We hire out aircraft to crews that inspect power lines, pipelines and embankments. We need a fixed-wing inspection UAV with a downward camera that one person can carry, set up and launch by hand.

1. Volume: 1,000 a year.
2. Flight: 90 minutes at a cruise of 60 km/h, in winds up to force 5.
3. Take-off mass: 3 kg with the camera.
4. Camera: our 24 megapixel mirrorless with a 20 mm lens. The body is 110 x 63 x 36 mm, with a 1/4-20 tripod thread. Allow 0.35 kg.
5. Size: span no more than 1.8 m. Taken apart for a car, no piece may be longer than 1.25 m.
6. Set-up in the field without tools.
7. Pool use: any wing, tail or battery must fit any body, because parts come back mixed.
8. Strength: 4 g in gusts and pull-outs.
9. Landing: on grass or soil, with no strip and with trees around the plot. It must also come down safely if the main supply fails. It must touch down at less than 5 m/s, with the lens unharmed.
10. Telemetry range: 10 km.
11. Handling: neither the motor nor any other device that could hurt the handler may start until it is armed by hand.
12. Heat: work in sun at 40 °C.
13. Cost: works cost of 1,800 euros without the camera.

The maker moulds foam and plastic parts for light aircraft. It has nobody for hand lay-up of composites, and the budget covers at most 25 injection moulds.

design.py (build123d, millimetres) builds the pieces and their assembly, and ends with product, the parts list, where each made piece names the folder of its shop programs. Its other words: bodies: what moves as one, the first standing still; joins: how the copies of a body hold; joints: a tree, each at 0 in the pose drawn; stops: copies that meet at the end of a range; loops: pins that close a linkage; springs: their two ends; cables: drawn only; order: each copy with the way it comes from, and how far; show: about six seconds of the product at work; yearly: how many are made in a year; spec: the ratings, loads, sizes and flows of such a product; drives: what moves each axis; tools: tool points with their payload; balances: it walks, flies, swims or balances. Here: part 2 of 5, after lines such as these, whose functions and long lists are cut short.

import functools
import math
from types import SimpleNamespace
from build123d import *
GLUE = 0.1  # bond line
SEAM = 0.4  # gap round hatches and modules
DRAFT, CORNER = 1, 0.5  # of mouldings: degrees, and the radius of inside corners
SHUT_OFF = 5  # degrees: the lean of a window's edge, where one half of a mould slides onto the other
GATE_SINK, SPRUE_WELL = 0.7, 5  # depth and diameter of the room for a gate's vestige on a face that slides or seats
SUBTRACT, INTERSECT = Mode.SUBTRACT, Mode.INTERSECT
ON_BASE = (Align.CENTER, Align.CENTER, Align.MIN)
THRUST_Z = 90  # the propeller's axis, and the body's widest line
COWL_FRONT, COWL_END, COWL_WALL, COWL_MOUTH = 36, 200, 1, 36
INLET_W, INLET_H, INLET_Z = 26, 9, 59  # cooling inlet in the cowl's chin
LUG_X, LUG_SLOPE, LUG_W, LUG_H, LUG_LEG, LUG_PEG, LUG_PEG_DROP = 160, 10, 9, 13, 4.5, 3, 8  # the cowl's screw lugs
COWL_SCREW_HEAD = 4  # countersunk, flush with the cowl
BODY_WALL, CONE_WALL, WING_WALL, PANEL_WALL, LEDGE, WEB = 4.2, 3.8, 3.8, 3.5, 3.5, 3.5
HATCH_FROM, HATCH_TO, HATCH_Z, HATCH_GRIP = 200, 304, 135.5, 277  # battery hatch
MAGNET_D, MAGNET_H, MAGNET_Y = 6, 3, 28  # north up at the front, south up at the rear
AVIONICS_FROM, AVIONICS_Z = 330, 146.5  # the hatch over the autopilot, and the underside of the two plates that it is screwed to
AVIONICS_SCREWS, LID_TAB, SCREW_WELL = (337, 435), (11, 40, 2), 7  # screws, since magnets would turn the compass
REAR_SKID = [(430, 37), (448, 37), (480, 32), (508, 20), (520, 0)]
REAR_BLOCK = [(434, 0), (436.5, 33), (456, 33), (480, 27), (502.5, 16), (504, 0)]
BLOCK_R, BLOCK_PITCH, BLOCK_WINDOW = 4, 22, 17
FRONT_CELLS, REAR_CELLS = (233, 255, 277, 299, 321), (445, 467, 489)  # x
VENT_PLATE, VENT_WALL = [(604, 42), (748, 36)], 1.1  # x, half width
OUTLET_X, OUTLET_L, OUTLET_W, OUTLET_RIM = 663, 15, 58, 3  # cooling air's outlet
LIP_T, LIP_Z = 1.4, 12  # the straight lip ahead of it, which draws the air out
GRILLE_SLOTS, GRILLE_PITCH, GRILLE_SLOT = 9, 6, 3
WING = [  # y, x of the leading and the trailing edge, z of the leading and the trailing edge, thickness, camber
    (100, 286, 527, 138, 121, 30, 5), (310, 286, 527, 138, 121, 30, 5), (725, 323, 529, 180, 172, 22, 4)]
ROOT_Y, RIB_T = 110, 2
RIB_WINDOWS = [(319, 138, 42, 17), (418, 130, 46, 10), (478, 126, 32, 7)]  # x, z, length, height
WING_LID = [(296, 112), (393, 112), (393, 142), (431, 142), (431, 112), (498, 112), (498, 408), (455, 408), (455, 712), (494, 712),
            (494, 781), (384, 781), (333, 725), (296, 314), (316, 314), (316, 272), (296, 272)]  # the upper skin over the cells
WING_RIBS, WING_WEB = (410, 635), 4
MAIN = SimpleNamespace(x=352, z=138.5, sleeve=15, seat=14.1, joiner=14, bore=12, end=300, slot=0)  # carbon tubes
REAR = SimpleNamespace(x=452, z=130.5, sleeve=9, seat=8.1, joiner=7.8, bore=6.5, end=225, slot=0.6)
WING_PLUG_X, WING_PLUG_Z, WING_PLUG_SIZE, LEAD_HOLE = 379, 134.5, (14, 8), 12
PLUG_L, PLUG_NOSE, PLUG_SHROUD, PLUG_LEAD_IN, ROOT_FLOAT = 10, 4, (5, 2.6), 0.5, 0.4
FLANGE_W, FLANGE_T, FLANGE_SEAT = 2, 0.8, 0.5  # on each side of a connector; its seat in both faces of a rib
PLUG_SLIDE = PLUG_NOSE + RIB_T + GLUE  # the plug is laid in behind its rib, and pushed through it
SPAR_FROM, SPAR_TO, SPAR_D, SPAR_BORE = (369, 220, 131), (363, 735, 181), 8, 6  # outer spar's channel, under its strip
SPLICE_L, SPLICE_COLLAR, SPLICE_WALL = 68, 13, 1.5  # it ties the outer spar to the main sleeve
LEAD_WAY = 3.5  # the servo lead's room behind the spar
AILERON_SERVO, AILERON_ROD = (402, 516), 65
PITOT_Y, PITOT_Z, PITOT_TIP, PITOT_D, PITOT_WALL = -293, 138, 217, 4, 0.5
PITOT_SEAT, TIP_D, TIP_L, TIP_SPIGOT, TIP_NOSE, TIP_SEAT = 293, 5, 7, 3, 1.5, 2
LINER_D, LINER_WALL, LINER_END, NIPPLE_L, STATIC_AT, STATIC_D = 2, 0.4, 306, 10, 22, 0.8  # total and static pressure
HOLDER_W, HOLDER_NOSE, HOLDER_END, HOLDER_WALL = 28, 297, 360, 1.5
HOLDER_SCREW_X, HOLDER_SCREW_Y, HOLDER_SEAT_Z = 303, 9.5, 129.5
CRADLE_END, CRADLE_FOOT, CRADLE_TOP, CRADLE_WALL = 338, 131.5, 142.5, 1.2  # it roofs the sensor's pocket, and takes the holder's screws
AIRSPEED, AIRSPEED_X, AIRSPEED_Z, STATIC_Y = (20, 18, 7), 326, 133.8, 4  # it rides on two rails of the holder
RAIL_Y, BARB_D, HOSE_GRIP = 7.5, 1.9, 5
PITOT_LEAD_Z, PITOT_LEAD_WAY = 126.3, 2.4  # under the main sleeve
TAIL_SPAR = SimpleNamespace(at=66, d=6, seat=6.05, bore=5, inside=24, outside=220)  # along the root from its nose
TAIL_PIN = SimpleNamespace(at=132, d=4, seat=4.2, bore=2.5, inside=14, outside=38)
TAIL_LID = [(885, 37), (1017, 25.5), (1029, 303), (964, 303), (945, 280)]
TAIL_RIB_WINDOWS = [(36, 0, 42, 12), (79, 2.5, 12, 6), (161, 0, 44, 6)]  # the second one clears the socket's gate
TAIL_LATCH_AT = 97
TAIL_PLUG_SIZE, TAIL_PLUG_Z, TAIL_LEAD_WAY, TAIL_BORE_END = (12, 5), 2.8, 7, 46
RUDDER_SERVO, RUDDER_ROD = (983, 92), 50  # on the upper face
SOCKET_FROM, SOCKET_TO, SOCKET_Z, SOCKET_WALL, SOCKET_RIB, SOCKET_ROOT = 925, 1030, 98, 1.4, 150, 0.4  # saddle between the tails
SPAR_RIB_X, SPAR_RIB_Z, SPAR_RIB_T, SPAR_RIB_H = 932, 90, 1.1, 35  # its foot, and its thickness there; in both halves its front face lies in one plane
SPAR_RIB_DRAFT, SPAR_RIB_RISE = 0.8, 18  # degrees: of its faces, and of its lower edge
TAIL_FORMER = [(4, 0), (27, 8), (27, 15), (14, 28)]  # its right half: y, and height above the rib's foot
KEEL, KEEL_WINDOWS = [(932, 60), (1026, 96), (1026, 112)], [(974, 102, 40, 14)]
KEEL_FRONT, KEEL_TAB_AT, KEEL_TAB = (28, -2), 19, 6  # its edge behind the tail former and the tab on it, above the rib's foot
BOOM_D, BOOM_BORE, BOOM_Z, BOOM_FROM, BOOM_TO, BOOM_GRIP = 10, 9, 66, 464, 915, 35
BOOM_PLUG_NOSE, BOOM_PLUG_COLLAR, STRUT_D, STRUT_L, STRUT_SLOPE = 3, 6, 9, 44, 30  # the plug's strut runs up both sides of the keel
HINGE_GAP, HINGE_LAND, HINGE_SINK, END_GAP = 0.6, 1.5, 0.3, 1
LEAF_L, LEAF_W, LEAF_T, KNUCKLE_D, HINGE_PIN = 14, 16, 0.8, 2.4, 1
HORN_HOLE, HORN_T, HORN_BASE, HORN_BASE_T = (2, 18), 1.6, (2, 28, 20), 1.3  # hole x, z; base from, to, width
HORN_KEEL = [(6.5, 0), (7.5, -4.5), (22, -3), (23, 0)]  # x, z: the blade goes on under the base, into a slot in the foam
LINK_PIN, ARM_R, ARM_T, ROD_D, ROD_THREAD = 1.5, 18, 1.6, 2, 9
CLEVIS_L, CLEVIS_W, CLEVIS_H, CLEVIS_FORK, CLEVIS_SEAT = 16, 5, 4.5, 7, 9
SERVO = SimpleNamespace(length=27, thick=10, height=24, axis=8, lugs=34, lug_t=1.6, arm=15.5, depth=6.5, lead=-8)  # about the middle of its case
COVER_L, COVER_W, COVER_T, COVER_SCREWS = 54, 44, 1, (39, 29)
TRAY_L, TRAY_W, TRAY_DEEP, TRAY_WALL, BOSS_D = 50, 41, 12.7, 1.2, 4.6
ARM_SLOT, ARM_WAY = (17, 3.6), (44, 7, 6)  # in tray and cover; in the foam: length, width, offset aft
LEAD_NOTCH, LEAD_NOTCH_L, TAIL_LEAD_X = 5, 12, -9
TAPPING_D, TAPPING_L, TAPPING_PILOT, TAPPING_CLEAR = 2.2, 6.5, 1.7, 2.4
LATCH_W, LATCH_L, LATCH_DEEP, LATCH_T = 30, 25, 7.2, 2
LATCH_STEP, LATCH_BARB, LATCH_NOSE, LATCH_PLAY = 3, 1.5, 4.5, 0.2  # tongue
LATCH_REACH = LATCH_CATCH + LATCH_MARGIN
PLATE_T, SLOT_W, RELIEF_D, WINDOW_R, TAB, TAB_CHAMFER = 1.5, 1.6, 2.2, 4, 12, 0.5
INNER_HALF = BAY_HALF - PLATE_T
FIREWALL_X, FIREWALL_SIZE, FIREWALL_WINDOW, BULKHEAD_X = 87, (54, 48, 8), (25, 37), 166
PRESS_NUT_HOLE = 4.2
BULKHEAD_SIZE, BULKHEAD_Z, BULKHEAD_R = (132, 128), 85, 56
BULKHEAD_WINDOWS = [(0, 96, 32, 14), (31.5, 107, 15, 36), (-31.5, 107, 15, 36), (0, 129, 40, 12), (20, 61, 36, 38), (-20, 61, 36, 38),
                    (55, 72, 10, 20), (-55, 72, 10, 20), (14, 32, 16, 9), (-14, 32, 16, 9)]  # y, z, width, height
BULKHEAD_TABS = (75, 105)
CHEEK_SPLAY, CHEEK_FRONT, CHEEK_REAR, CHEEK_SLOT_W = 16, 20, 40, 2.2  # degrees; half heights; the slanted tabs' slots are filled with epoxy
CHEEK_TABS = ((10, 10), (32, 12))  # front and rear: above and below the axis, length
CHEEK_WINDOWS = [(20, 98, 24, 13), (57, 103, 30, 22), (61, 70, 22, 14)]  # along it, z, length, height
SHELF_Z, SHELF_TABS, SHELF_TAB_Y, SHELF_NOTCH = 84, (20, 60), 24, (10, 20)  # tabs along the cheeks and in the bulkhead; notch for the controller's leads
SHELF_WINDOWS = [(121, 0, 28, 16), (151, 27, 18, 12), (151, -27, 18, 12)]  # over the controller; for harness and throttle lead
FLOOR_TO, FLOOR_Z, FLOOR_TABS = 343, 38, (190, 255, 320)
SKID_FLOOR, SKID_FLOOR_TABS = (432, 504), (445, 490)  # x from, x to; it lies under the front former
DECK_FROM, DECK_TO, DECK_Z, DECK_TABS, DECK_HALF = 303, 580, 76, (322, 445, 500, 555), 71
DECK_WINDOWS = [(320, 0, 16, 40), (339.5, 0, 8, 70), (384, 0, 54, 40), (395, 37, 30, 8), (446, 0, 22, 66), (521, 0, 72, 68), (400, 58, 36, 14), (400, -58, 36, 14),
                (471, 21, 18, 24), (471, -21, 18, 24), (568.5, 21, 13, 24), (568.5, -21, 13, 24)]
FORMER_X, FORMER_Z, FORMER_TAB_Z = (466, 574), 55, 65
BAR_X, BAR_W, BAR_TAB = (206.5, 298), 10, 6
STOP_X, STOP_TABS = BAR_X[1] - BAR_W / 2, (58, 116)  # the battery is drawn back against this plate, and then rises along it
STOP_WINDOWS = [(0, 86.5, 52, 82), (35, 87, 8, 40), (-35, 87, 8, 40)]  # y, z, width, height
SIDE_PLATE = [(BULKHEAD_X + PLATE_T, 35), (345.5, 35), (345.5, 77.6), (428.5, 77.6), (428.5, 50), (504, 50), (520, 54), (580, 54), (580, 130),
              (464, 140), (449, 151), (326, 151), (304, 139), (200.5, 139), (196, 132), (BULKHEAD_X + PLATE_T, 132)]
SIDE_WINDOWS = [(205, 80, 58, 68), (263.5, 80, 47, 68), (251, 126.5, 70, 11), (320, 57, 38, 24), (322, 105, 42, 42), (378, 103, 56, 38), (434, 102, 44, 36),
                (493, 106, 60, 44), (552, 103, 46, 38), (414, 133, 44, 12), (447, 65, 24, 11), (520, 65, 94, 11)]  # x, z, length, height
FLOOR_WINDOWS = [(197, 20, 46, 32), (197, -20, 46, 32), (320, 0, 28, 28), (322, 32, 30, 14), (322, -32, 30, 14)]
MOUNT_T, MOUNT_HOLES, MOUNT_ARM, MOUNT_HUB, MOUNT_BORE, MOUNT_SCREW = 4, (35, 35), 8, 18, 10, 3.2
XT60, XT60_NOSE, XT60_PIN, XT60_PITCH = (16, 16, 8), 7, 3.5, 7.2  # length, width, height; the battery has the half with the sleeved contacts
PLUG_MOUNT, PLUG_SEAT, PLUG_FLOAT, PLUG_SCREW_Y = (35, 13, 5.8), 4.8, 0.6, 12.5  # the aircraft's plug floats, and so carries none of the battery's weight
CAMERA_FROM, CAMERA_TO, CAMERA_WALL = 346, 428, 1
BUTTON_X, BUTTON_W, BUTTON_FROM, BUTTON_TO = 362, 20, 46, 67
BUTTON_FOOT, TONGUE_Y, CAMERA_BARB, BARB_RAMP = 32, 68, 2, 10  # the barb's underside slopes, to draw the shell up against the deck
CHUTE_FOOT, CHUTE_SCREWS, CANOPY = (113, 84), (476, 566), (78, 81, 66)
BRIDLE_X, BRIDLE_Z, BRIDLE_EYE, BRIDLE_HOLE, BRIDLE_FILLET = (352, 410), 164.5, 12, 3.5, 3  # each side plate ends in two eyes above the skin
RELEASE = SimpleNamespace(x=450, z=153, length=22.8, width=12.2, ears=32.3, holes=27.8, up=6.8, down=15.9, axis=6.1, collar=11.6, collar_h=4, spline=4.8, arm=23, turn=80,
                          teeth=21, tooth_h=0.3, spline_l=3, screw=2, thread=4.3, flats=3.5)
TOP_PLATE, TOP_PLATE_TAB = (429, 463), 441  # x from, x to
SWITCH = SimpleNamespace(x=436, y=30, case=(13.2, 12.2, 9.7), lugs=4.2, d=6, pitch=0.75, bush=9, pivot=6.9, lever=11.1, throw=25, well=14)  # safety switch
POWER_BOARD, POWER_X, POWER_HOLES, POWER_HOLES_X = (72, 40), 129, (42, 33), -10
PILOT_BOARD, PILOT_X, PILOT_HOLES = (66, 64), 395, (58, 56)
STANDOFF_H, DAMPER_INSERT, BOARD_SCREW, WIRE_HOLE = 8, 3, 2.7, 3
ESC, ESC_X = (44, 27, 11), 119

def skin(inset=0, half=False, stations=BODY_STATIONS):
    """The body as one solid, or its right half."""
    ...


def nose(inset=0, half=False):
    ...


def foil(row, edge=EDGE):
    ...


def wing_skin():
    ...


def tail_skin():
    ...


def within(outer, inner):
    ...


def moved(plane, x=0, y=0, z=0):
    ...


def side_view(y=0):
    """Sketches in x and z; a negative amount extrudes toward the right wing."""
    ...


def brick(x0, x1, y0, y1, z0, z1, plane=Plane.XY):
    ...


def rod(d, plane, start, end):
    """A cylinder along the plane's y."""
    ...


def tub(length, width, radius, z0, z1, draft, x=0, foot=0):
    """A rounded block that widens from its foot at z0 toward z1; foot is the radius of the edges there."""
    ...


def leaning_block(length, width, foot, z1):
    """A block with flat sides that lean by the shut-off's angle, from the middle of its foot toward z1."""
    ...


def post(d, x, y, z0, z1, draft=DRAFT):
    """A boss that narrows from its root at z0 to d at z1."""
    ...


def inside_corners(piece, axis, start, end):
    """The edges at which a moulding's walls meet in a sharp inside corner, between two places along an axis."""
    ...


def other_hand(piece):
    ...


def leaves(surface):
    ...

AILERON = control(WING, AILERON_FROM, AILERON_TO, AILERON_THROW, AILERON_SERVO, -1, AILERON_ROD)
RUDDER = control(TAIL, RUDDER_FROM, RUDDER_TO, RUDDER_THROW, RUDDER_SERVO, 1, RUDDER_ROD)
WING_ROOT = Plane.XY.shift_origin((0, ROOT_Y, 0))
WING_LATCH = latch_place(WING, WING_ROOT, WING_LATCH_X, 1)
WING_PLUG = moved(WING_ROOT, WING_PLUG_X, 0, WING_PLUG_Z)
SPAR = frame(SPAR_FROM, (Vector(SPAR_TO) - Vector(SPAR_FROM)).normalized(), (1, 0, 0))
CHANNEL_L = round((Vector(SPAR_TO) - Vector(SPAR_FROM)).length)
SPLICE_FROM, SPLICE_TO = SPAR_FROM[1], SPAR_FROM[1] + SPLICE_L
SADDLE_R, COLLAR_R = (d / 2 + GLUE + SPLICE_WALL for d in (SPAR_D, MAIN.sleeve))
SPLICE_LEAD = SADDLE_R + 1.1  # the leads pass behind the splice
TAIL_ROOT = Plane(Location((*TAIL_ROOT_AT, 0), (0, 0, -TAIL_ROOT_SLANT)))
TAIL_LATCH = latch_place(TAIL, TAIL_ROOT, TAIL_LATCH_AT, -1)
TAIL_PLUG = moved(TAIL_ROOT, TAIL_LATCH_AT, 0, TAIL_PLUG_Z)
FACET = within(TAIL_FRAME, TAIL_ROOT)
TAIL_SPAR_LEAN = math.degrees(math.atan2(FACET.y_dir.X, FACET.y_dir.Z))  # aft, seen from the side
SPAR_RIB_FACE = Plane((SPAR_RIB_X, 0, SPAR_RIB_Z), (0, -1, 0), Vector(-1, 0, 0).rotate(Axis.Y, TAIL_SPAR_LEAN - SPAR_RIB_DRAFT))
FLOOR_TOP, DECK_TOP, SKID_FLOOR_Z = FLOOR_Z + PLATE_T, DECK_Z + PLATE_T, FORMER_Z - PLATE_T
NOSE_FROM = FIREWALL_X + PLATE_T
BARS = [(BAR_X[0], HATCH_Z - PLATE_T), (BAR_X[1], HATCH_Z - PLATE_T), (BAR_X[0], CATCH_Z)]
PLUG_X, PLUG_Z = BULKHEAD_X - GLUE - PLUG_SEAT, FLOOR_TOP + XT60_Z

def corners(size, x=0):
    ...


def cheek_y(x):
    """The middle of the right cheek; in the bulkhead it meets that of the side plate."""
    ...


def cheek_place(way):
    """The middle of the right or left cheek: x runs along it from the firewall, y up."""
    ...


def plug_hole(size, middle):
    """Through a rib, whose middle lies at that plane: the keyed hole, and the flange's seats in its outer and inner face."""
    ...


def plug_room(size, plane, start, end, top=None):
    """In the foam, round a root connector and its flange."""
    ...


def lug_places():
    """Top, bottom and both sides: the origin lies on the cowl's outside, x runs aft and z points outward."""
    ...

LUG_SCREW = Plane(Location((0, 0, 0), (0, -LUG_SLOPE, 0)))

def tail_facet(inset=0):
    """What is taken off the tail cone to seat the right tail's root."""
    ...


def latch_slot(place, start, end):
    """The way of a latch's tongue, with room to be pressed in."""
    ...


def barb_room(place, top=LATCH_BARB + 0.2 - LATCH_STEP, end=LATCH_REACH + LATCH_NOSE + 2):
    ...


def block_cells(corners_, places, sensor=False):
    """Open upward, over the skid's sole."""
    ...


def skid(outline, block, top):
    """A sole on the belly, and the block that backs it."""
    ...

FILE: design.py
def make_rear_skid():
    with BuildPart() as pad:
        add(skid(REAR_SKID, REAR_BLOCK, SKID_FLOOR_Z))
        add(block_cells(REAR_BLOCK, REAR_CELLS), mode=SUBTRACT)
    return pad.part


def make_vent_plate():
    with BuildPart() as plate:
        with BuildSketch():
            Polygon(*VENT_PLATE, *[(x, -y) for x, y in VENT_PLATE[::-1]], align=None)
            fillet(vertices(), 3)
            with Locations((OUTLET_X, 0)):
                RectangleRounded(OUTLET_L, OUTLET_W, 1, mode=SUBTRACT)
        extrude(amount=70, dir=(0, 0, 1))
        add(skin(-GLUE - VENT_WALL), mode=INTERSECT)
        add(skin(-GLUE), mode=SUBTRACT)
    return plate.part


def make_outlet_grille():
    with BuildPart() as grille:
        with BuildSketch():
            with Locations((OUTLET_X, 0)):
                Rectangle(OUTLET_L + 2 * OUTLET_RIM, OUTLET_W + 2 * OUTLET_RIM)
            with Locations((OUTLET_X + LIP_T, 0)):
                with GridLocations(0, GRILLE_PITCH, 1, GRILLE_SLOTS):
                    SlotOverall(OUTLET_L - 2 * LIP_T, GRILLE_SLOT, mode=SUBTRACT)
        extrude(amount=70)
        add(skin(), mode=INTERSECT)
        add(tub(LIP_T, OUTLET_W - 2 * SEAM - 0.2, CORNER, LIP_Z, 30, DRAFT, OUTLET_X - OUTLET_L / 2 + LIP_T / 2 + SEAM))
        add(skin(2), mode=SUBTRACT)
    return grille.part


# ---- Cowl

def make_cowl(drilled=True):
    with BuildPart() as cowl:
        add(nose())
        split(bisect_by=Plane.YZ.offset(COWL_END - SEAM), keep=Keep.BOTTOM)
        add(nose(COWL_WALL) & brick(COWL_FRONT + COWL_WALL, COWL_END, -100, 100, 0, 200), mode=SUBTRACT)
        fillet(inside_corners(cowl.part, Axis.X, COWL_FRONT, COWL_FRONT + COWL_WALL), CORNER)
        with BuildSketch(Plane.YZ.offset(COWL_FRONT - 1)):
            with Locations((0, THRUST_Z)):
                Circle(COWL_MOUTH / 2)
            with Locations((0, INLET_Z)):
                SlotOverall(INLET_W, INLET_H)
        extrude(amount=60, mode=SUBTRACT)
        for place in lug_places() * drilled:
            with Locations(within(place, LUG_SCREW)):
                CounterSinkHole(TAPPING_CLEAR / 2, COWL_SCREW_HEAD / 2, 4, 90)
    return cowl.part


def make_cowl_lug(drilled=True):
    """An angle on the bulkhead whose leg lies under the cowl."""
    back, slope = BULKHEAD_X - LUG_X, math.tan(math.radians(LUG_SLOPE))
    top = lambda x: x * slope - COWL_WALL - 0.15
    with BuildPart() as lug:
        with BuildSketch(Plane.YZ.offset(back)):
            with Locations((0, top(back) - LUG_H / 2)):
                Rectangle(LUG_W, LUG_H)
        extrude(amount=-back - 3.5, taper=DRAFT)
        with BuildSketch(side_view()):
            Polygon((back + 1, top(back + 1)), (-5, top(-5)), (-5, 5), (back + 1, 5), align=None)
            Polygon((-5, top(0) - LUG_LEG + 0.1), (back - 2, top(0) - LUG_LEG - 0.1), (back - 2, -20), (-5, -20), align=None)
        extrude(amount=LUG_W, both=True, mode=SUBTRACT)
        with BuildSketch(Plane.YZ.offset(back)):
            with Locations((0, -LUG_PEG_DROP)):
                Circle((LUG_PEG - GLUE) / 2)
        extrude(amount=PLATE_T)
        if drilled:
            with Locations(LUG_SCREW):
                Cylinder(TAPPING_PILOT / 2, 14, mode=SUBTRACT)
    return lug.part


# ---- Wings and tails

def surface_gap(surface):
    return brick(-HINGE_GAP, 100, -END_GAP, surface.length + END_GAP, -40, 20, surface.hinge)


def leaf_seats(surface):
    return [brick(-LEAF_L - 0.3, LEAF_L + 0.3, -LEAF_W / 2 - 0.3, LEAF_W / 2 + 0.3, -KNUCKLE_D / 2, 5, place) for place in leaves(surface)]


def servo_pocket(surface):
    with BuildPart() as pocket:
        for length, width, deep in ((COVER_L + SEAM, COVER_W + SEAM, COVER_T), (TRAY_L + SEAM, TRAY_W + SEAM, TRAY_DEEP)):
            with BuildSketch(surface.bay.offset(-3)):
                RectangleRounded(length, width, 2.5)
            extrude(amount=deep + 3)
        with BuildSketch(surface.bay.offset(TRAY_DEEP)):  # for the tray's sprue
            Circle(SPRUE_WELL / 2)
        extrude(amount=GATE_SINK)
    return pocket.part


def latch_pocket(place):
    return brick(-LATCH_L - SEAM, 2, -LATCH_W / 2 - SEAM, LATCH_W / 2 + SEAM, -LATCH_DEEP, 5, place)


def trough(d, plane, start, end, slot=0):
    """A half-round seat along the plane's y, open upward, and by slot wider than the tube."""
    with BuildPart() as seat:
        with BuildSketch(Plane(plane.from_local_coords((0, start, 0)), plane.x_dir, -plane.y_dir)):
            SlotOverall(d + slot, d) if slot else Circle(d / 2)
            Rectangle(d + slot, 30, align=(Align.CENTER, Align.MIN))
        extrude(amount=start - end)
    return seat.part


def lid_layer(panel_skin, outline, play):
    """All that lies above the underside of a panel's lid."""
    with BuildPart() as layer:
        with BuildSketch(Plane.XY.offset(-1)):
            Polygon(*outline, align=None)
            if play:
                offset(amount=play, kind=Kind.INTERSECTION)
        extrude(amount=250, dir=(0, 0, 1))
        add(panel_skin.moved(Pos(0, 0, -PANEL_WALL - play)), mode=SUBTRACT)
    return layer.solids().sort_by(Axis.Z)[-1]


def cells(panel_skin, outline, webs, wall):
    """The rooms under a lid, inside its ledge and between webs (from, to, width)."""
    with BuildPart() as rooms:
        with BuildSketch(Plane.XY.offset(-20)):
            Polygon(*outline, align=None)
            offset(amount=-LEDGE, kind=Kind.INTERSECTION)
            for start, end, width in webs:
                way = Vector(end) - Vector(start)
                with Locations(Vector(start) + way / 2):
                    Rectangle(way.length, width, math.degrees(math.atan2(way.Y, way.X)), mode=SUBTRACT)
        extrude(amount=250, dir=(0, 0, 1))
        add(panel_skin.moved(Pos(0, 0, wall)), mode=INTERSECT)
    return rooms.solids()


def wing_webs():
    web, (x, y), (lead, trail) = WING_WEB, AILERON_SERVO, WING[0][1:3]
    spar = [(at + LEAD_WAY / 2, along + more) for (at, along, _), more in ((SPAR_FROM, -web), (SPAR_TO, 2 * LEDGE + web))]
    front, rear = MAIN.x - COLLAR_R - GLUE - web, SPAR_FROM[0] + SADDLE_R + LEAD_WAY + web
    return [*(((tube.x, ROOT_Y), (tube.x, tube.end + web), tube.sleeve + tube.slot + 2 * web) for tube in (MAIN, REAR)),
            ((WING_PLUG_X, ROOT_Y), (WING_PLUG_X, ROOT_Y + PLUG_L), 2 * (WING_PLUG_SIZE[0] + 2 * FLANGE_W)), (*spar, SPAR_D + LEAD_WAY + 2 * web),
            (*(((front + rear) / 2, along) for along in (SPLICE_FROM - web, SPLICE_TO + WEB + web)), rear - front),
            ((x - COVER_L / 2 - WEB, y), (x + COVER_L / 2 + WEB, y), COVER_W + 2 * WEB), ((x, y + SERVO.arm), (x + COVER_L, y + SERVO.arm), ARM_WAY[1] + 3 * WEB),
            ((lead, -PITOT_Y), (MAIN.x + 20, -PITOT_Y), HOLDER_W + 2 * WEB), *(((lead, rib), (trail, rib), web) for rib in (-PITOT_Y, y, *WING_RIBS))]


def arm_way():
    """The aileron servo's arm comes out on top."""
    with BuildPart() as way:
        with BuildSketch(AILERON.bay.offset(TRAY_DEEP - 1)):
            with Locations((SERVO.axis + ARM_WAY[2], SERVO.arm)):
                SlotOverall(*ARM_WAY[:2])
        extrude(amount=20)
    return way.part


def spar_channel():
    """For the outer spar and the leads, open downward."""
    seat = (SPAR_D + GLUE) / 2
    with BuildPart() as channel:
        with BuildSketch(Plane(SPAR.origin, SPAR.x_dir, -SPAR.y_dir)):
            with BuildLine():
                Polyline((-seat, 0), (-seat, -30), (seat + LEAD_WAY, -30), (seat + LEAD_WAY, seat), (0, seat))
                CenterArc((0, 0), seat, 90, 90)
            make_face()
        extrude(amount=CHANNEL_L + GLUE, dir=SPAR.y_dir)
    return channel.part


def splice_pocket():
    """Open upward, under the lid; its outer end leans where the spar's channel begins."""
    start, end, room = SPLICE_FROM - GLUE, SPLICE_TO + GLUE, SADDLE_R + GLUE
    outer_end = Plane(Location((0, end + WEB, MAIN.z + COLLAR_R), (-SHUT_OFF, 0, 0)))
    saddle = brick(-room, SADDLE_R + LEAD_WAY, -5, SPLICE_L + 10, -room, 30, SPAR) & brick(300, 400, start, end + 2 * WEB, 100, 200) & brick(300, 400, -100, 0, -50, 50, outer_end)
    return saddle + brick(MAIN.x - COLLAR_R - GLUE, SPAR_FROM[0], start, end, MAIN.z - COLLAR_R - GLUE, 200)


@functools.cache
def make_right_splice():
    """Two collars on the main sleeve, and a closed tube round the spar: it bears the wing's bending upward in flight, and downward in a landing."""
    sleeve, seat = Plane((MAIN.x, 0, MAIN.z)), SPAR_D / 2 + GLUE
    with BuildPart() as splice:
        for along in (0, SPLICE_L - SPLICE_COLLAR):
            x, _, z = SPAR.from_local_coords((0, along + SPLICE_COLLAR / 2, 0))
            with BuildSketch(side_view(SPLICE_FROM + along)):
                with Locations((MAIN.x, MAIN.z)):
                    Circle(COLLAR_R)
                Polygon((MAIN.x, MAIN.z - COLLAR_R), (x, MAIN.z - COLLAR_R), (x, z + seat + 0.5), (MAIN.x + 3, MAIN.z + COLLAR_R - 1), align=None)
            extrude(amount=-SPLICE_COLLAR)
        add(brick(-seat, seat, SPLICE_L / 2, SPLICE_L + 3, -15, 0, SPAR), mode=SUBTRACT)  # room for the spar's strip
        add(rod(2 * SADDLE_R, SPAR, -2, SPLICE_L + 2))
        add([rod(MAIN.sleeve + 2 * GLUE, sleeve, SPLICE_FROM, SPLICE_TO), rod(2 * seat, SPAR, -3, SPLICE_L + 3)], mode=SUBTRACT)
        add(brick(300, 400, SPLICE_FROM, SPLICE_TO, 100, 200), mode=INTERSECT)
    return splice.part


def make_left_splice():
    return other_hand(make_right_splice())


def servo_lead_way():
    """From the aileron servo's pocket to the spar's channel, open upward."""
    return leaning_block(LEAD_NOTCH_L, LEAD_NOTCH, tuple(AILERON.bay.from_local_coords((-COVER_L / 2, SERVO.lead, SERVO.depth - 1))), 175)


@functools.cache
def wing_rooms():
    """What is moulded into the right wing from above, and from below."""
    return [
        lid_layer(wing_skin(), WING_LID, GLUE), *cells(wing_skin(), WING_LID, wing_webs(), WING_WALL),
        *(trough(tube.sleeve + GLUE, Plane((tube.x, 0, tube.z)), ROOT_Y, tube.end, tube.slot) for tube in (MAIN, REAR)), splice_pocket(),
        plug_room(WING_PLUG_SIZE, WING_PLUG, 0, PLUG_L + PLUG_SLIDE + GLUE, 30),
        trough(LEAD_WAY - 0.5, moved(SPAR, SPLICE_LEAD, 0, 1), -2 * WEB, 8),  # the leads drop into the channel
        servo_lead_way(), arm_way(), latch_pocket(WING_LATCH),
    ], [spar_channel(), servo_pocket(AILERON)]


@functools.cache
def make_right_wing():
    above, below = wing_rooms()
    with BuildPart() as wing:
        add(wing_skin())
        split(bisect_by=side_view(ROOT_Y + RIB_T), keep=Keep.BOTTOM)
        add([surface_gap(AILERON), *leaf_seats(AILERON)], mode=SUBTRACT)
        for room in below + above:
            add(room, mode=SUBTRACT)
    return wing.part


@functools.cache
def make_right_wing_lid():
    with BuildPart() as lid:
        add(lid_layer(wing_skin(), WING_LID, 0))
        add(wing_skin(), mode=INTERSECT)
        add(arm_way(), mode=SUBTRACT)
    return lid.part


def make_left_wing_lid():
    return other_hand(make_right_wing_lid())


def pitot_seat(play):
    """The nose and the lower skin that the pitot holder takes from the wing."""
    y0, y1 = PITOT_Y - HOLDER_W / 2 - play, PITOT_Y + HOLDER_W / 2 + play
    above = Solid.extrude(Face(foil((y0 - 1, *WING[0][1:]))), (0, HOLDER_W + 4, 0)).moved(Pos(0, 0, HOLDER_WALL + play))
    return (brick(HOLDER_NOSE - 1, HOLDER_END + play, y0, y1, 100, PITOT_Z) - above) + brick(270, HOLDER_NOSE + play, y0, y1, 100, 160)


def pitot_rooms():
    """In the left wing, from below: the holder's seat, the cradle's pocket, the lead's groove."""
    half = HOLDER_W / 2 + GLUE - 1
    return [pitot_seat(GLUE), brick(HOLDER_NOSE - 1, CRADLE_END + GLUE, PITOT_Y - half, PITOT_Y + half, 100, CRADLE_TOP),
            brick(CRADLE_END, SPAR_FROM[0] + 2, PITOT_Y - 3, PITOT_Y + 3, 100, PITOT_LEAD_Z + PITOT_LEAD_WAY / 2)]


def make_left_wing():
    with BuildPart() as wing:
        add(other_hand(make_right_wing()))
        for room in pitot_rooms():
            add(room, mode=SUBTRACT)
    return wing.part


def ring_notch():
    """The strip clears the splice's tube."""
    return brick(-10, 10, -1, SPLICE_L + 1, -SADDLE_R - GLUE, 0, SPAR)


@functools.cache
def make_right_spar_strip():
    with BuildPart() as strip:
        add(brick(-SPAR_D / 2, SPAR_D / 2 + LEAD_WAY, GLUE, CHANNEL_L, -30, -(SPAR_D + GLUE) / 2, SPAR))
        add(wing_skin(), mode=INTERSECT)
        add(ring_notch(), mode=SUBTRACT)
    return strip.part


def strip_notch():
    """The airspeed lead crosses under the left spar here."""
    return leaning_block(45, 30, (377.5, PITOT_Y + 11, PITOT_LEAD_Z - PITOT_LEAD_WAY / 2), 150)


def make_left_spar_strip():
    with BuildPart() as strip:
        add(other_hand(make_right_spar_strip()))
        add(strip_notch(), mode=SUBTRACT)
    return strip.part


def flap(panel_skin, surface):
    """An aileron or ruddervator about its hinge line; its nose is bevelled for the throw downward."""
    local = lambda shape: surface.hinge.to_local_coords(shape)
    bevel = math.tan(math.radians(surface.throw[1] + 2))
    with BuildPart() as piece:
        with BuildSketch(side_view()):
            Polygon((HINGE_GAP, 10), (HINGE_GAP, -HINGE_LAND), (HINGE_GAP + 30 * bevel, -HINGE_LAND - 30), (100, -HINGE_LAND - 30), (100, 10), align=None)
        extrude(amount=surface.length, dir=(0, 1, 0))
        add(local(panel_skin), mode=INTERSECT)
        add([local(seat) for seat in leaf_seats(surface)], mode=SUBTRACT)
        start, end, width = HORN_BASE
        add(local(brick(-1, end + 0.3, -width / 2 - 0.3, width / 2 + 0.3, -KNUCKLE_D / 2, 5, surface.horn)), mode=SUBTRACT)
        with BuildSketch(side_view(local(surface.horn.origin).Y)):
            Polygon(*HORN_KEEL, align=None)
            offset(amount=GLUE, kind=Kind.INTERSECTION)
        extrude(amount=HORN_T / 2 + GLUE, both=True, mode=SUBTRACT)
    return piece.part


@functools.cache
def make_right_aileron():
    return flap(wing_skin(), AILERON)


def make_left_aileron():
    return other_hand(make_right_aileron())


def tail_webs():
    spar = [tuple(TAIL_ROOT.from_local_coords((TAIL_SPAR.at, y, 0)))[:2] for y in (0, TAIL_SPAR.outside + WEB)]
    x, y = RUDDER_SERVO
    return [(*spar, TAIL_SPAR.d + 2 * WEB), ((x + 2, 0), (x + 2, y + COVER_W / 2 + WEB), TRAY_L + 32)]


def beyond_tail_root():
    return brick(-50, 300, -60, RIB_T, -30, 30, TAIL_ROOT)


@functools.cache
def tail_rooms():
    """What is moulded into the right tail from above, and from below."""
    return [
        lid_layer(tail_skin(), TAIL_LID, GLUE), *cells(tail_skin(), TAIL_LID, tail_webs(), PANEL_WALL), servo_pocket(RUDDER),
        *(trough(tube.d + GLUE, moved(TAIL_ROOT, tube.at), 0, tube.outside) for tube in (TAIL_SPAR, TAIL_PIN)),
        plug_room(TAIL_PLUG_SIZE, TAIL_PLUG, 0, PLUG_L + PLUG_SLIDE + GLUE, 30), trough(TAIL_LEAD_WAY, TAIL_PLUG, PLUG_L, TAIL_BORE_END),
    ], [latch_pocket(TAIL_LATCH)]


@functools.cache
def make_right_tail():
    above, below = tail_rooms()
    with BuildPart() as tail:
        add(tail_skin())
        add(beyond_tail_root(), mode=SUBTRACT)
        add([surface_gap(RUDDER), *leaf_seats(RUDDER)], mode=SUBTRACT)
        for room in below + above:
            add(room, mode=SUBTRACT)
    return tail.part


@functools.cache
def make_right_tail_lid():
    with BuildPart() as lid:
        add(lid_layer(tail_skin(), TAIL_LID, 0))
        add(tail_skin(), mode=INTERSECT)
        add(beyond_tail_root(), mode=SUBTRACT)
        with BuildSketch(RUDDER.bay):
            RectangleRounded(COVER_L + SEAM, COVER_W + SEAM, 2.5)
        extrude(amount=10, both=True, mode=SUBTRACT)
    return lid.part


def make_left_tail_lid():
    return other_hand(make_right_tail_lid())


def make_left_tail():
    return other_hand(make_right_tail())


@functools.cache
def make_right_ruddervator():
    return flap(tail_skin(), RUDDER)


def make_left_ruddervator():
    return other_hand(make_right_ruddervator())

def root_rib(outline, holes, windows, slot, plug):
    """A flat rib about y = 0: holes are x, z, diameter, each with a lead-in."""
    with BuildPart() as rib:
        extrude(outline, RIB_T / 2, dir=(0, 1, 0), both=True)
        for x, z, d in holes:
            for way in (1, -1):
                with Locations(Plane((x, way * RIB_T / 2, z), z_dir=(0, way, 0))):
                    CounterSinkHole((d + GLUE) / 2, d / 2 + 0.4, RIB_T / 2, 90)
        with BuildSketch(side_view()):
            for x, z, length, height in windows:
                with Locations((x, z)):
                    SlotOverall(length, height)
        extrude(amount=RIB_T, both=True, mode=SUBTRACT)
        add(slot, mode=SUBTRACT)
        for cut in plug:
            add(cut, mode=SUBTRACT)
    return rib.part


def make_root_rib():
    holes = [(tube.x, tube.z, tube.sleeve) for tube in (MAIN, REAR)]
    windows = [*RIB_WINDOWS, (REAR.x, REAR.z, REAR.sleeve + GLUE + REAR.slot, REAR.sleeve + GLUE)]
    return root_rib(Face(foil((0, *WING[0][1:]))), holes, windows, WING_ROOT.to_local_coords(latch_slot(WING_LATCH, -5, 10)),
                    plug_hole(WING_PLUG_SIZE, Plane((WING_PLUG_X, 0, WING_PLUG_Z))))


def make_tail_rib():
    middle = moved(TAIL_ROOT, y=RIB_T / 2)
    outline = middle.to_local_coords(tail_skin()).intersect(Face.make_rect(600, 60, Plane.XZ)).faces()[0]
    holes = [(TAIL_SPAR.at, 0, TAIL_SPAR.d), (TAIL_PIN.at, 0, TAIL_PIN.d)]
    return root_rib(outline, holes, TAIL_RIB_WINDOWS, middle.to_local_coords(latch_slot(TAIL_LATCH, -5, 10)),
                    plug_hole(TAIL_PLUG_SIZE, Plane((TAIL_LATCH_AT, 0, TAIL_PLUG_Z))))


@functools.cache
def socket_body():
    """The tail cone with its right facet, in the facet's coordinates."""
    return FACET.to_local_coords((skin() & brick(SOCKET_FROM - 60, SOCKET_TO + 25, -50, 50, 0, 200)) - tail_facet())


def receptacle_hole():
    return plug_hole(TAIL_PLUG_SIZE, Plane((TAIL_LATCH_AT, -RIB_T / 2, TAIL_PLUG_Z)))


def spar_rib(beside_keel):
    """It runs along the front of the spar's boss, and is bonded face to face on the tail former."""
    front, rear = (SPAR_RIB_H * math.tan(math.radians(TAIL_SPAR_LEAN + way * SPAR_RIB_DRAFT)) for way in (-1, 1))
    with BuildPart() as rib:
        with BuildSketch(side_view(beside_keel)):
            with Locations((SPAR_RIB_X, SPAR_RIB_Z)):
                Polygon((0, 0), (SPAR_RIB_T, 0), (SPAR_RIB_T + rear, SPAR_RIB_H), (front, SPAR_RIB_H), align=None)
        extrude(amount=-50)
        split(bisect_by=Plane(Location(SPAR_RIB_FACE.origin, (SPAR_RIB_RISE, 0, 0))))
        add(skin(SOCKET_WALL / 2), mode=INTERSECT)
        add(tail_facet(RIB_T / 2), mode=SUBTRACT)
    return rib.part


@functools.cache
def make_right_tail_socket(drilled=True):
    """Half of the saddle between the tails, y along the spars: it takes a tail's spar, pin, latch and plug."""
    local = FACET.to_local_coords
    front, rear, foot, beside_keel = SOCKET_FROM + GLUE, SOCKET_TO - GLUE, SOCKET_Z + GLUE, (PLATE_T + GLUE) / 2
    room = (skin(SOCKET_WALL) & brick(front - 1, rear + 1, -50, 50, 0, 200)) - tail_facet(RIB_T)
    inside = local(skin(SOCKET_WALL / 2) & brick(front, rear, beside_keel, 50, foot, 200))
    inward = lambda at: Plane((at, -1, 0), (1, 0, 0), (0, -1, 0))
    with BuildPart() as socket:
        add(socket_body())
        add(local(brick(front, rear, 0, 50, foot, 200)), mode=INTERSECT)
        add(local(room), mode=SUBTRACT)
        add(local(spar_rib(beside_keel)))
        for at in (TAIL_PIN.at, SOCKET_RIB):  # ribs, bonded to the keel
            with BuildSketch(inward(at)):
                Rectangle(SOCKET_WALL + 0.3, 70)
            add(extrude(amount=30, taper=0.55, mode=Mode.PRIVATE) & inside)
        for tube in (TAIL_SPAR, TAIL_PIN):
            add(inward(tube.at).from_local_coords(post(tube.d + 2.6, 0, 0, 0, tube.inside - 1)))
        for at in (TAIL_SPAR.at, TAIL_PIN.at, SOCKET_RIB):  # the ribs' roots
            fillet(inside_corners(socket.part, Axis.X, at - TAIL_SPAR.d - SOCKET_WALL, at + TAIL_SPAR.d + SOCKET_WALL), SOCKET_ROOT)
        for tube in (TAIL_SPAR, TAIL_PIN):
            add(inward(tube.at).from_local_coords(post(tube.d - 1.2, 0, 0, -1, 29, 0.6)), mode=SUBTRACT)
            if drilled:
                with Locations(Plane((tube.at, 0, 0), z_dir=(0, 1, 0))):
                    CounterSinkHole(tube.seat / 2, tube.d / 2 + 0.6, 30, 90)
        for cut in receptacle_hole():
            add(cut, mode=SUBTRACT)
        add([TAIL_ROOT.to_local_coords(cut) for cut in (latch_slot(TAIL_LATCH, 0, 20), barb_room(TAIL_LATCH, end=20))], mode=SUBTRACT)
    return socket.part


def make_left_tail_socket():
    return other_hand(make_right_tail_socket())


def drafted_profile(points, width, rounded=()):
    """A side profile, parted at y = 0 and drafted both ways; rounded: corner, radius."""
    with BuildPart() as piece:
        with BuildSketch(side_view()):
            Polygon(*points, align=None)
            for corner, radius in rounded:
                fillet(vertices().sort_by_distance(corner)[0], radius)
        extrude(amount=width / 2, both=True, taper=0.55)
    return piece.part


def make_latch():
    """A hairpin: the lower leg is bonded, the upper one is the button and ends in a tongue with a barb."""
    t, tongue, tip = LATCH_T, -LATCH_STEP, LATCH_REACH + LATCH_NOSE
    bends = [(t - LATCH_L, t - LATCH_DEEP), (t - LATCH_L, -t), (-t, -t)]
    return drafted_profile([
        (0, 0), (-LATCH_L, 0), (-LATCH_L, -LATCH_DEEP), (-4, -LATCH_DEEP), (-4, t - LATCH_DEEP), *bends, (-t, tongue - t), (tip, tongue - t), (tip, tongue - 0.4),
        (LATCH_REACH + 0.7, tongue + LATCH_BARB), (LATCH_REACH, tongue + LATCH_BARB), (LATCH_REACH, tongue), (0, tongue)], LATCH_W, [(bend, t / 2) for bend in bends])


def servo_screws():
    return [(x, 0) for x in (-SERVO.lugs / 2, SERVO.lugs / 2)]


def tray_body(inset):
    spread = 2 * (TRAY_DEEP - COVER_T) * math.tan(math.radians(DRAFT))
    return tub(TRAY_L - spread - 2 * inset, TRAY_W - spread - 2 * inset, 2.5 - inset, TRAY_DEEP - inset, COVER_T - bool(inset), DRAFT, foot=inset / 3)


def lead_notches():
    """In the tray's walls, whichever way it is used."""
    sill = TRAY_DEEP - TRAY_WALL - 0.5
    return [cut for way in (1, -1) for cut in (tub(6, LEAD_NOTCH, 0.5, sill, 0, 3, -TRAY_L / 2).moved(Pos(0, way * SERVO.lead)),
                                               tub(LEAD_NOTCH, 5, 0.5, sill, 0, 3, TAIL_LEAD_X).moved(Pos(0, way * (TRAY_W / 2 + 0.3))))]


def make_servo_tray():
    floor = TRAY_DEEP - TRAY_WALL
    with BuildPart() as tray:
        add(tray_body(0))
        add(tray_body(TRAY_WALL), mode=SUBTRACT)
        for places, top in ((corners(COVER_SCREWS), COVER_T), (servo_screws(), SERVO.depth + SERVO.lug_t / 2)):
            for x, y in places:
                add(post(BOSS_D, x, y, floor, top))
                add(post(TAPPING_PILOT - 0.1, x, y, top, TRAY_DEEP, 0.5), mode=SUBTRACT)
        with BuildSketch(Plane.XY.offset(floor)):
            with Locations((SERVO.axis, SERVO.arm), (SERVO.axis, -SERVO.arm)):
                SlotOverall(*ARM_SLOT)
        extrude(amount=TRAY_WALL, mode=SUBTRACT)
        add(lead_notches(), mode=SUBTRACT)
    return tray.part


def servo_cover(slotted):
    with BuildPart() as cover:
        with BuildSketch(side_view()):
            RectangleRounded(COVER_L, COVER_W, 2.5)
            with Locations(*corners(COVER_SCREWS)):
                Circle(TAPPING_CLEAR / 2, mode=SUBTRACT)
            if slotted:
                with Locations((SERVO.axis - 1, SERVO.arm)):
                    SlotOverall(ARM_SLOT[0] + 1, ARM_SLOT[1], mode=SUBTRACT)
        extrude(amount=COVER_T / 2, both=True)
    return cover.part


def make_wing_servo_cover():
    return servo_cover(False)


def make_tail_servo_cover():
    return servo_cover(True)


def make_horn():
    start, end, width = HORN_BASE
    foot = -KNUCKLE_D / 2
    with BuildPart() as horn:
        add(drafted_profile([(start, foot), (end, foot), (end, foot + HORN_BASE_T), (start, foot + HORN_BASE_T)], width))
        with BuildSketch(side_view()):
            with Locations(HORN_HOLE):
                Circle(2.5)
            Polygon((start + 0.5, 0), (HORN_KEEL[-1][0], 0), (HORN_HOLE[0] + 2, HORN_HOLE[1] + 1), (HORN_HOLE[0] - 2, HORN_HOLE[1] - 1), align=None)
            Polygon(*HORN_KEEL, align=None)
            with Locations(HORN_HOLE):
                Circle(LINK_PIN / 2 + 0.05, mode=SUBTRACT)
        extrude(amount=HORN_T / 2, both=True)
    return horn.part


def pushrod(pitch):
    with BuildPart() as wire:
        with BuildSketch(Plane.YZ.offset(CLEVIS_SEAT)):
            Circle(ROD_D / 2)
        extrude(amount=pitch - 2 * CLEVIS_SEAT)
    return wire.part


def make_wing_pushrod():
    return pushrod(AILERON_ROD)


def make_tail_pushrod():
    return pushrod(RUDDER_ROD)


# ---- Pitot probe

def along_x(x, y=0, z=0):
    return Plane((x, y, z), (0, 1, 0), (1, 0, 0))


def make_tube(outside, bore, length):
    with BuildPart() as tube:
        with BuildSketch():
            Circle(outside / 2)
            Circle(bore / 2, mode=SUBTRACT)
        extrude(amount=length)
    return tube.part


PITOT_L = PITOT_SEAT - PITOT_TIP - TIP_L
LINER_L = LINER_END - PITOT_TIP - TIP_L + TIP_SEAT


def make_pitot_tube():
    with BuildPart() as tube:
        add(make_tube(PITOT_D, PITOT_D - 2 * PITOT_WALL, PITOT_L))
        with Locations((0, 0, STATIC_AT)):
            Cylinder(STATIC_D / 2, 2 * PITOT_D, rotation=(0, 90, 0), mode=SUBTRACT)
    return tube.part


def make_pitot_liner():
    return make_tube(LINER_D, LINER_D - 2 * LINER_WALL, LINER_L)


def make_static_nipple():
    return make_tube(LINER_D, LINER_D - 2 * LINER_WALL, NIPPLE_L)


def make_pitot_tip():
    """A round nose with the total pressure's hole; the tube sits in a socket in its back, round the liner."""
    r, bore = TIP_D / 2, LINER_D / 2 - LINER_WALL
    with BuildPart() as tip:
        with BuildSketch(Plane.XZ):
            with BuildLine():
                Polyline((r, TIP_NOSE), (r, TIP_L + TIP_SPIGOT), ((PITOT_D + GLUE) / 2, TIP_L + TIP_SPIGOT), ((PITOT_D + GLUE) / 2, TIP_L),
                         ((LINER_D + GLUE) / 2, TIP_L), ((LINER_D + GLUE) / 2, TIP_L - TIP_SEAT), (bore, TIP_L - TIP_SEAT), (bore, 0), (r - TIP_NOSE, 0))
                RadiusArc((r - TIP_NOSE, 0), (r, TIP_NOSE), -TIP_NOSE)
            make_face()
        revolve(axis=Axis.Z)
    return tip.part


def holder_screws():
    return [(HOLDER_SCREW_X, PITOT_Y + way * HOLDER_SCREW_Y) for way in (1, -1)]


def make_pitot_holder():
    with BuildPart() as holder:
        extrude(Face(foil((PITOT_Y, *WING[0][1:]))), HOLDER_W, dir=(0, 1, 0), both=True)
        add(pitot_seat(0), mode=INTERSECT)
        for x, y in holder_screws():
            add(Solid.make_cylinder(3.3, CRADLE_FOOT - HOLDER_SEAT_Z + 0.5, Plane((x, y, HOLDER_SEAT_Z - 0.5))))
            with Locations(Plane((x, y, HOLDER_SEAT_Z - 8), z_dir=(0, 0, -1))):
                CounterBoreHole(TAPPING_CLEAR / 2, 2.3, 8, 12)
        with BuildSketch(Plane.XY.offset(AIRSPEED_Z)):  # the sensor slides on these rails into its hoses, and is bonded there
            with Locations((AIRSPEED_X, PITOT_Y + RAIL_Y), (AIRSPEED_X, PITOT_Y - RAIL_Y)):
                Rectangle(AIRSPEED[0], HOLDER_WALL)
        add(extrude(amount=-20, mode=Mode.PRIVATE) & Solid.extrude(Face(foil((PITOT_Y - HOLDER_W, *WING[0][1:]))), (0, 2 * HOLDER_W, 0)).moved(Pos(0, 0, HOLDER_WALL / 2)))
        with BuildSketch(along_x(HOLDER_NOSE, PITOT_Y + STATIC_Y / 2, PITOT_Z)):  # collar round liner and nipple
            SlotCenterToCenter(STATIC_Y, LINER_D + 2.4)
        extrude(amount=3)
        for d, y, start, end in ((PITOT_D + 2 * GLUE, 0, 280, PITOT_SEAT), (3, 0, 280, PITOT_SEAT + 2.5), (LINER_D + 2 * GLUE, 0, 280, LINER_END),
                                 (1.6, STATIC_Y, PITOT_SEAT + 0.5, LINER_END), (LINER_D + 2 * GLUE, STATIC_Y, LINER_END - NIPPLE_L, LINER_END)):
            add(Solid.make_cylinder(d / 2, end - start, along_x(start, PITOT_Y + y, PITOT_Z)), mode=SUBTRACT)
        add(rod(1.5, Plane((PITOT_SEAT + 1.5, PITOT_Y, PITOT_Z)), 0, STATIC_Y), mode=SUBTRACT)
    return holder.part


def make_sensor_cradle():
    with BuildPart() as cradle:
        add(brick(HOLDER_NOSE + 3, CRADLE_END, PITOT_Y - HOLDER_W / 2 + 1, PITOT_Y + HOLDER_W / 2 - 1, CRADLE_TOP - CRADLE_WALL, CRADLE_TOP))
        with BuildSketch(Plane.XY.offset(CRADLE_FOOT)):
            with Locations(*holder_screws()):
                Circle(BOSS_D / 2 + 0.2)
        extrude(amount=CRADLE_TOP - CRADLE_FOOT)
        with Locations(*[(x, y, CRADLE_TOP) for x, y in holder_screws()]):
            Hole(TAPPING_PILOT / 2)
    return cradle.part



def tabbed(outline, tabs):
    """The outline with tabs (x, y, length) that stand out from its edges by one plate, their corners led in; it runs anticlockwise."""
    points = []
    for a, b in zip(outline, outline[1:] + outline[:1]):
        a, b = Vector(a), Vector(b)
        way = (b - a).normalized()
        out = Vector(way.Y, -way.X) * PLATE_T
        points.append(a)
        here = [((Vector(x, y) - a).dot(way), length) for x, y, length in tabs if abs((Vector(x, y) - a).dot(out)) < 1e-6]
        for at, length in sorted(t for t in here if 0 < t[0] < (b - a).length):
            start, end = a + way * (at - length / 2), a + way * (at + length / 2)
            rise, lead = out * (1 - TAB_CHAMFER / PLATE_T), way * TAB_CHAMFER
            points += [start, start + rise, start + out + lead, end + out - lead, end + rise, end]
    return points


def plate(outline, tabs=(), slots=(), windows=(), holes=(), eyes=()):
    """outline: corners, or width, height, radius; slots: x, y, tab length, angle, and a width if the tab slants; windows: x, y, length, height, and a radius if it must be small;
    holes: x, y, diameter; eyes: x, y of the bridle's eyes, which stand on the top edge."""
    with BuildPart() as piece:
        with BuildSketch():
            if isinstance(outline, tuple):
                RectangleRounded(*outline)
            else:
                points = tabbed(outline, tabs)
                Polygon(*[(p.X, p.Y) for p in points], align=None)
                for a, b, c in zip(points[-1:] + points, points, points[1:] + points[:1]):
                    into, on = (b - a).normalized(), (c - b).normalized()
                    if into.cross(on).Z < -0.9:
                        with Locations(b + (on - into).normalized() * (RELIEF_D / 2 - 0.2)):
                            Circle(RELIEF_D / 2, mode=SUBTRACT)
            for x, y in eyes:
                edge = max(p.Y for p in points)
                with Locations((x, edge)):
                    SlotCenterToCenter(2 * (y - edge), BRIDLE_EYE, 90)
                fillet([vertices().sort_by_distance((x + way * BRIDLE_EYE / 2, edge))[0] for way in (1, -1)], BRIDLE_FILLET)
            for x, y, length, angle, *wide in slots:
                with Locations((x, y)):
                    SlotOverall(length + max([SLOT_W, *wide]), max([SLOT_W, *wide]), rotation=angle, mode=SUBTRACT)
            for x, y, length, height, *radius in windows:
                with Locations((x, y)):
                    RectangleRounded(length, height, max(min(*radius, WINDOW_R, length / 4, height / 4), RELIEF_D / 2), mode=SUBTRACT)
            for x, y, d in holes:
                with Locations((x, y)):
                    Circle(d / 2, mode=SUBTRACT)
        extrude(amount=PLATE_T)
    return piece.part


def spanning(x0, x1, half, tabs, length=TAB):
    """Outline and tabs of a plate between two others."""
    return [(x0, -half), (x1, -half), (x1, half), (x0, half)], [(x, y, length) for x in tabs for y in (-half, half)]


def make_side_plate():
    mid = PLATE_T / 2
    slots = [*((x, FLOOR_Z + mid, TAB, 0) for x in FLOOR_TABS), *((x, SKID_FLOOR_Z + mid, TAB, 0) for x in SKID_FLOOR_TABS), *((x, DECK_Z + mid, TAB, 0) for x in DECK_TABS),
             *((x + mid, FORMER_TAB_Z, TAB, 90) for x in FORMER_X), *((x, z + mid, BAR_TAB, 0) for x, z in BARS), *((STOP_X + mid, z, TAB, 90) for z in STOP_TABS),
             (AVIONICS_SCREWS[0], AVIONICS_Z + mid, BAR_TAB, 0), (TOP_PLATE_TAB, AVIONICS_Z + mid, TAB, 0)]
    eyes = [(x, BRIDLE_Z) for x in BRIDLE_X]
    holes = [*((tube.x, tube.z, tube.sleeve + GLUE) for tube in (MAIN, REAR)), (WING_PLUG_X, WING_PLUG_Z, LEAD_HOLE), *((*eye, BRIDLE_HOLE) for eye in eyes)]
    return plate(SIDE_PLATE, [(SIDE_PLATE[0][0], z, TAB) for z in BULKHEAD_TABS], slots, SIDE_WINDOWS, holes, eyes)


def cheek_slots(x, z, spread, length):
    """In the plate whose front face lies at x."""
    return [(way * cheek_y(x + PLATE_T / 2), z + up * spread, length, 90, CHEEK_SLOT_W) for way in (1, -1) for up in (1, -1)]


def make_bulkhead():
    mid = PLATE_T / 2
    slots = [*((way * (INNER_HALF + mid), z, TAB, 90) for way in (1, -1) for z in BULKHEAD_TABS),
             *cheek_slots(BULKHEAD_X, THRUST_Z, *CHEEK_TABS[1]), *((way * SHELF_TAB_Y, SHELF_Z + mid, TAB, 0) for way in (1, -1))]
    windows = [*BULKHEAD_WINDOWS, (0, PLUG_Z, *(size + 2 * (PLUG_FLOAT + GLUE) for size in XT60[1:]), RELIEF_D / 2)]
    holes = [*((*tuple(place.from_local_coords((0, 0, -LUG_PEG_DROP)))[1:], LUG_PEG) for place in lug_places()), *((way * PLUG_SCREW_Y, PLUG_Z, 3.1) for way in (1, -1))]
    centred = lambda items: [(y, z - BULKHEAD_Z, *rest) for y, z, *rest in items]
    return plate((*BULKHEAD_SIZE, BULKHEAD_R), (), centred(slots), centred(windows), centred(holes))


PHASE_Z = SHELF_Z - ESC[2] + 2.5


def make_firewall():
    return plate(FIREWALL_SIZE, (), cheek_slots(FIREWALL_X, 0, *CHEEK_TABS[0]), [(0, 0, *FIREWALL_WINDOW)], [(y, z, PRESS_NUT_HOLE) for y, z in corners(MOUNT_HOLES)])


def make_nose_cheek():
    """Drawn along itself. Its square ends stand back so far that one edge of each meets firewall and bulkhead."""
    splay, z = math.radians(CHEEK_SPLAY), THRUST_Z
    front = PLATE_T / 2 * math.tan(splay)
    rear = (BULKHEAD_X - NOSE_FROM) / math.cos(splay) - front
    outline = [(front, z - CHEEK_FRONT), (rear, z - CHEEK_REAR), (rear, z + CHEEK_REAR), (front, z + CHEEK_FRONT)]
    tabs = [(x, z + up * spread, length) for x, (spread, length) in zip((front, rear), CHEEK_TABS) for up in (1, -1)]
    return plate(outline, tabs, [(x, SHELF_Z + PLATE_T / 2, TAB, 0) for x in SHELF_TABS], CHEEK_WINDOWS)


def make_nose_shelf():
    """It fills the room between firewall, cheeks and bulkhead."""
    half = lambda x: cheek_y(x) - PLATE_T / 2 / math.cos(math.radians(CHEEK_SPLAY))
    right = [(BULKHEAD_X - SHELF_NOTCH[0], SHELF_NOTCH[1] / 2), (BULKHEAD_X, SHELF_NOTCH[1] / 2), (BULKHEAD_X, half(BULKHEAD_X)), (NOSE_FROM, half(NOSE_FROM))]
    tabs = [*(tuple(cheek_place(1).from_local_coords((x, 0, PLATE_T / 2)))[:2] for x in SHELF_TABS), (BULKHEAD_X, SHELF_TAB_Y)]
    holes = [(x, y, BOARD_SCREW) for x, y in corners(POWER_HOLES, POWER_X + POWER_HOLES_X)]
    return plate([(x, -y) for x, y in right[::-1]] + right, [(x, way * y, TAB) for x, y in tabs for way in (1, -1)], (), SHELF_WINDOWS, holes)


def over_cells(places):
    """Small windows, so that a skid's webs bear on plate."""
    return [(x, way * BLOCK_PITCH / 2, BLOCK_WINDOW, BLOCK_WINDOW) for x in places for way in (1, -1)]


def make_battery_floor():
    return plate(*spanning(BULKHEAD_X + PLATE_T, FLOOR_TO, INNER_HALF, FLOOR_TABS), (), FLOOR_WINDOWS + over_cells(FRONT_CELLS[:3]))


def make_skid_floor():
    """It takes the rear skid's load to the side plates and the former."""
    return plate(*spanning(*SKID_FLOOR, INNER_HALF, SKID_FLOOR_TABS), (), over_cells(REAR_CELLS))


def make_battery_stop():
    """It stands from the floor to the rear bar; the satellite receiver comes out through its window."""
    top = HATCH_Z - PLATE_T
    outline = [(-INNER_HALF, FLOOR_TOP), (INNER_HALF, FLOOR_TOP), (INNER_HALF, top), (-INNER_HALF, top)]
    return plate(outline, [(way * INNER_HALF, z, TAB) for way in (1, -1) for z in STOP_TABS], (), STOP_WINDOWS)


def make_deck():
    """It carries autopilot, radio and parachute; the camera's latches catch in its two wings, and its tabs enter two slots."""
    right = [(DECK_TO, INNER_HALF), (CAMERA_TO - 2.5, INNER_HALF), (CAMERA_TO - 2.5, DECK_HALF), (CAMERA_FROM + 2.5, DECK_HALF),
             (CAMERA_FROM + 2.5, INNER_HALF), (DECK_FROM, INNER_HALF)]
    tongue, inset = LATCH_T + CAMERA_BARB + 1, SEAM - GLUE + SLOT_W / 2
    slots = [(x, 0, TAB, 90) for x in (CAMERA_FROM + inset, CAMERA_TO - inset)]
    windows = DECK_WINDOWS + [(BUTTON_X + 0.5, way * (TONGUE_Y + 0.1 - tongue / 2), BUTTON_W + 3.5, tongue) for way in (1, -1)]
    holes = [*((x, y, BOARD_SCREW) for x, y in corners(PILOT_HOLES, PILOT_X)), *((x, 0, PRESS_NUT_HOLE) for x in CHUTE_SCREWS)]
    return plate([(x, -y) for x, y in right[::-1]] + right, spanning(0, 0, INNER_HALF, DECK_TABS)[1], slots, windows, holes)


def make_boom_former():
    outline = [(-INNER_HALF, FORMER_Z), (INNER_HALF, FORMER_Z), (INNER_HALF, DECK_Z), (-INNER_HALF, DECK_Z)]
    tabs = [(way * INNER_HALF, FORMER_TAB_Z, TAB) for way in (1, -1)]
    return plate(outline, tabs, (), [(way * 24, FORMER_TAB_Z, 28, 11) for way in (1, -1)], [(0, BOOM_Z, BOOM_D + GLUE)])


def make_keel():
    """Its tongue is bonded in the boom's plug, and the tail sockets on both its sides; its tab locates the tail former."""
    tongue, shoulder = BOOM_BORE / 2 - PLATE_T / 10, BOOM_D / 2 + 2
    lower, upper = ([(BOOM_TO - BOOM_GRIP, BOOM_Z + way * tongue), (BOOM_TO, BOOM_Z + way * tongue), (BOOM_TO, BOOM_Z + way * shoulder)] for way in (-1, 1))
    top, foot, tab = ((p.X, p.Z) for p in (SPAR_RIB_FACE.from_local_coords((0, up, 0)) for up in (*KEEL_FRONT, KEEL_TAB_AT)))
    return plate(lower + KEEL + [top, foot] + upper[::-1], [(*tab, KEEL_TAB)], windows=KEEL_WINDOWS)


def make_tail_former():
    """It laps the spar ribs of both tail sockets, and carries the tails' bending from one to the other."""
    return plate([(-y, up) for y, up in TAIL_FORMER[::-1]] + TAIL_FORMER, slots=[(0, KEEL_TAB_AT, KEEL_TAB, 90)])


def make_boom_plug():
    """It fills the boom's bore round the keel's tongue, and its slit strut stiffens the keel up to the tail sockets."""
    with BuildPart() as plug:
        with Locations(along_x(BOOM_TO, 0, BOOM_Z)):
            add(make_round((BOOM_BORE - GLUE, -BOOM_GRIP - BOOM_PLUG_NOSE, 0), (BOOM_D + 2, 0, BOOM_PLUG_COLLAR)))
        chamfer(plug.faces().sort_by(Axis.X)[0].edges(), 0.5)
        with Locations(Location((BOOM_TO + BOOM_PLUG_COLLAR / 2, 0, BOOM_Z), (0, 90 - STRUT_SLOPE, 0))):
            Cylinder(STRUT_D / 2, STRUT_L, align=ON_BASE)
        add(brick(BOOM_TO - BOOM_GRIP - GLUE, SOCKET_TO, -SLOT_W / 2, SLOT_W / 2, 0, 200), mode=SUBTRACT)
    return plug.part


def make_cross_bar():
    """Two carry the hatch's magnets; the battery's latch catches in the third one's notch."""
    half, notch = BAR_W / 2, LATCH_W / 2 + 2
    catch = half - 2 * RIB_T
    outline = [(-half, -INNER_HALF), (half, -INNER_HALF), (half, INNER_HALF), (-half, INNER_HALF),
               (-half, notch + 5), (catch, notch), (catch, -notch), (-half, -notch - 5)]
    return plate(outline, spanning(0, 0, INNER_HALF, [0], BAR_TAB)[1], holes=[(0, y, MAGNET_D + GLUE) for y in (-MAGNET_Y, MAGNET_Y)])


def release_screws():
    """The servo stands across the body."""
    return [(RELEASE.x, RELEASE.axis - RELEASE.length / 2 + way * RELEASE.holes / 2) for way in (1, -1)]


def make_top_plate():
    """It carries the release servo, the safety switch and the avionics hatch's rear nut."""
    windows = [(RELEASE.x, RELEASE.axis - RELEASE.length / 2, RELEASE.width + 2.5, RELEASE.length + 0.6, RELIEF_D / 2), (446, -32, 22, 12), (453, 28, 11, 22)]
    holes = [*((x, y, 2.1) for x, y in release_screws()), (AVIONICS_SCREWS[1], 0, PRESS_NUT_HOLE), (SWITCH.x, SWITCH.y, SWITCH.d + 0.2)]
    return plate(*spanning(*TOP_PLATE, INNER_HALF, [TOP_PLATE_TAB]), (), windows, holes)


def make_lid_bar():
    """It carries the avionics hatch's front nut."""
    return plate(*spanning(-LID_TAB[0] / 2, LID_TAB[0] / 2, INNER_HALF, [0], BAR_TAB), holes=[(0, 0, PRESS_NUT_HOLE)])


def make_lid_tab():
    """Bonded under the avionics hatch, so that its screws clamp no foam."""
    return plate(LID_TAB, holes=[(0, 0, MOUNT_SCREW)])
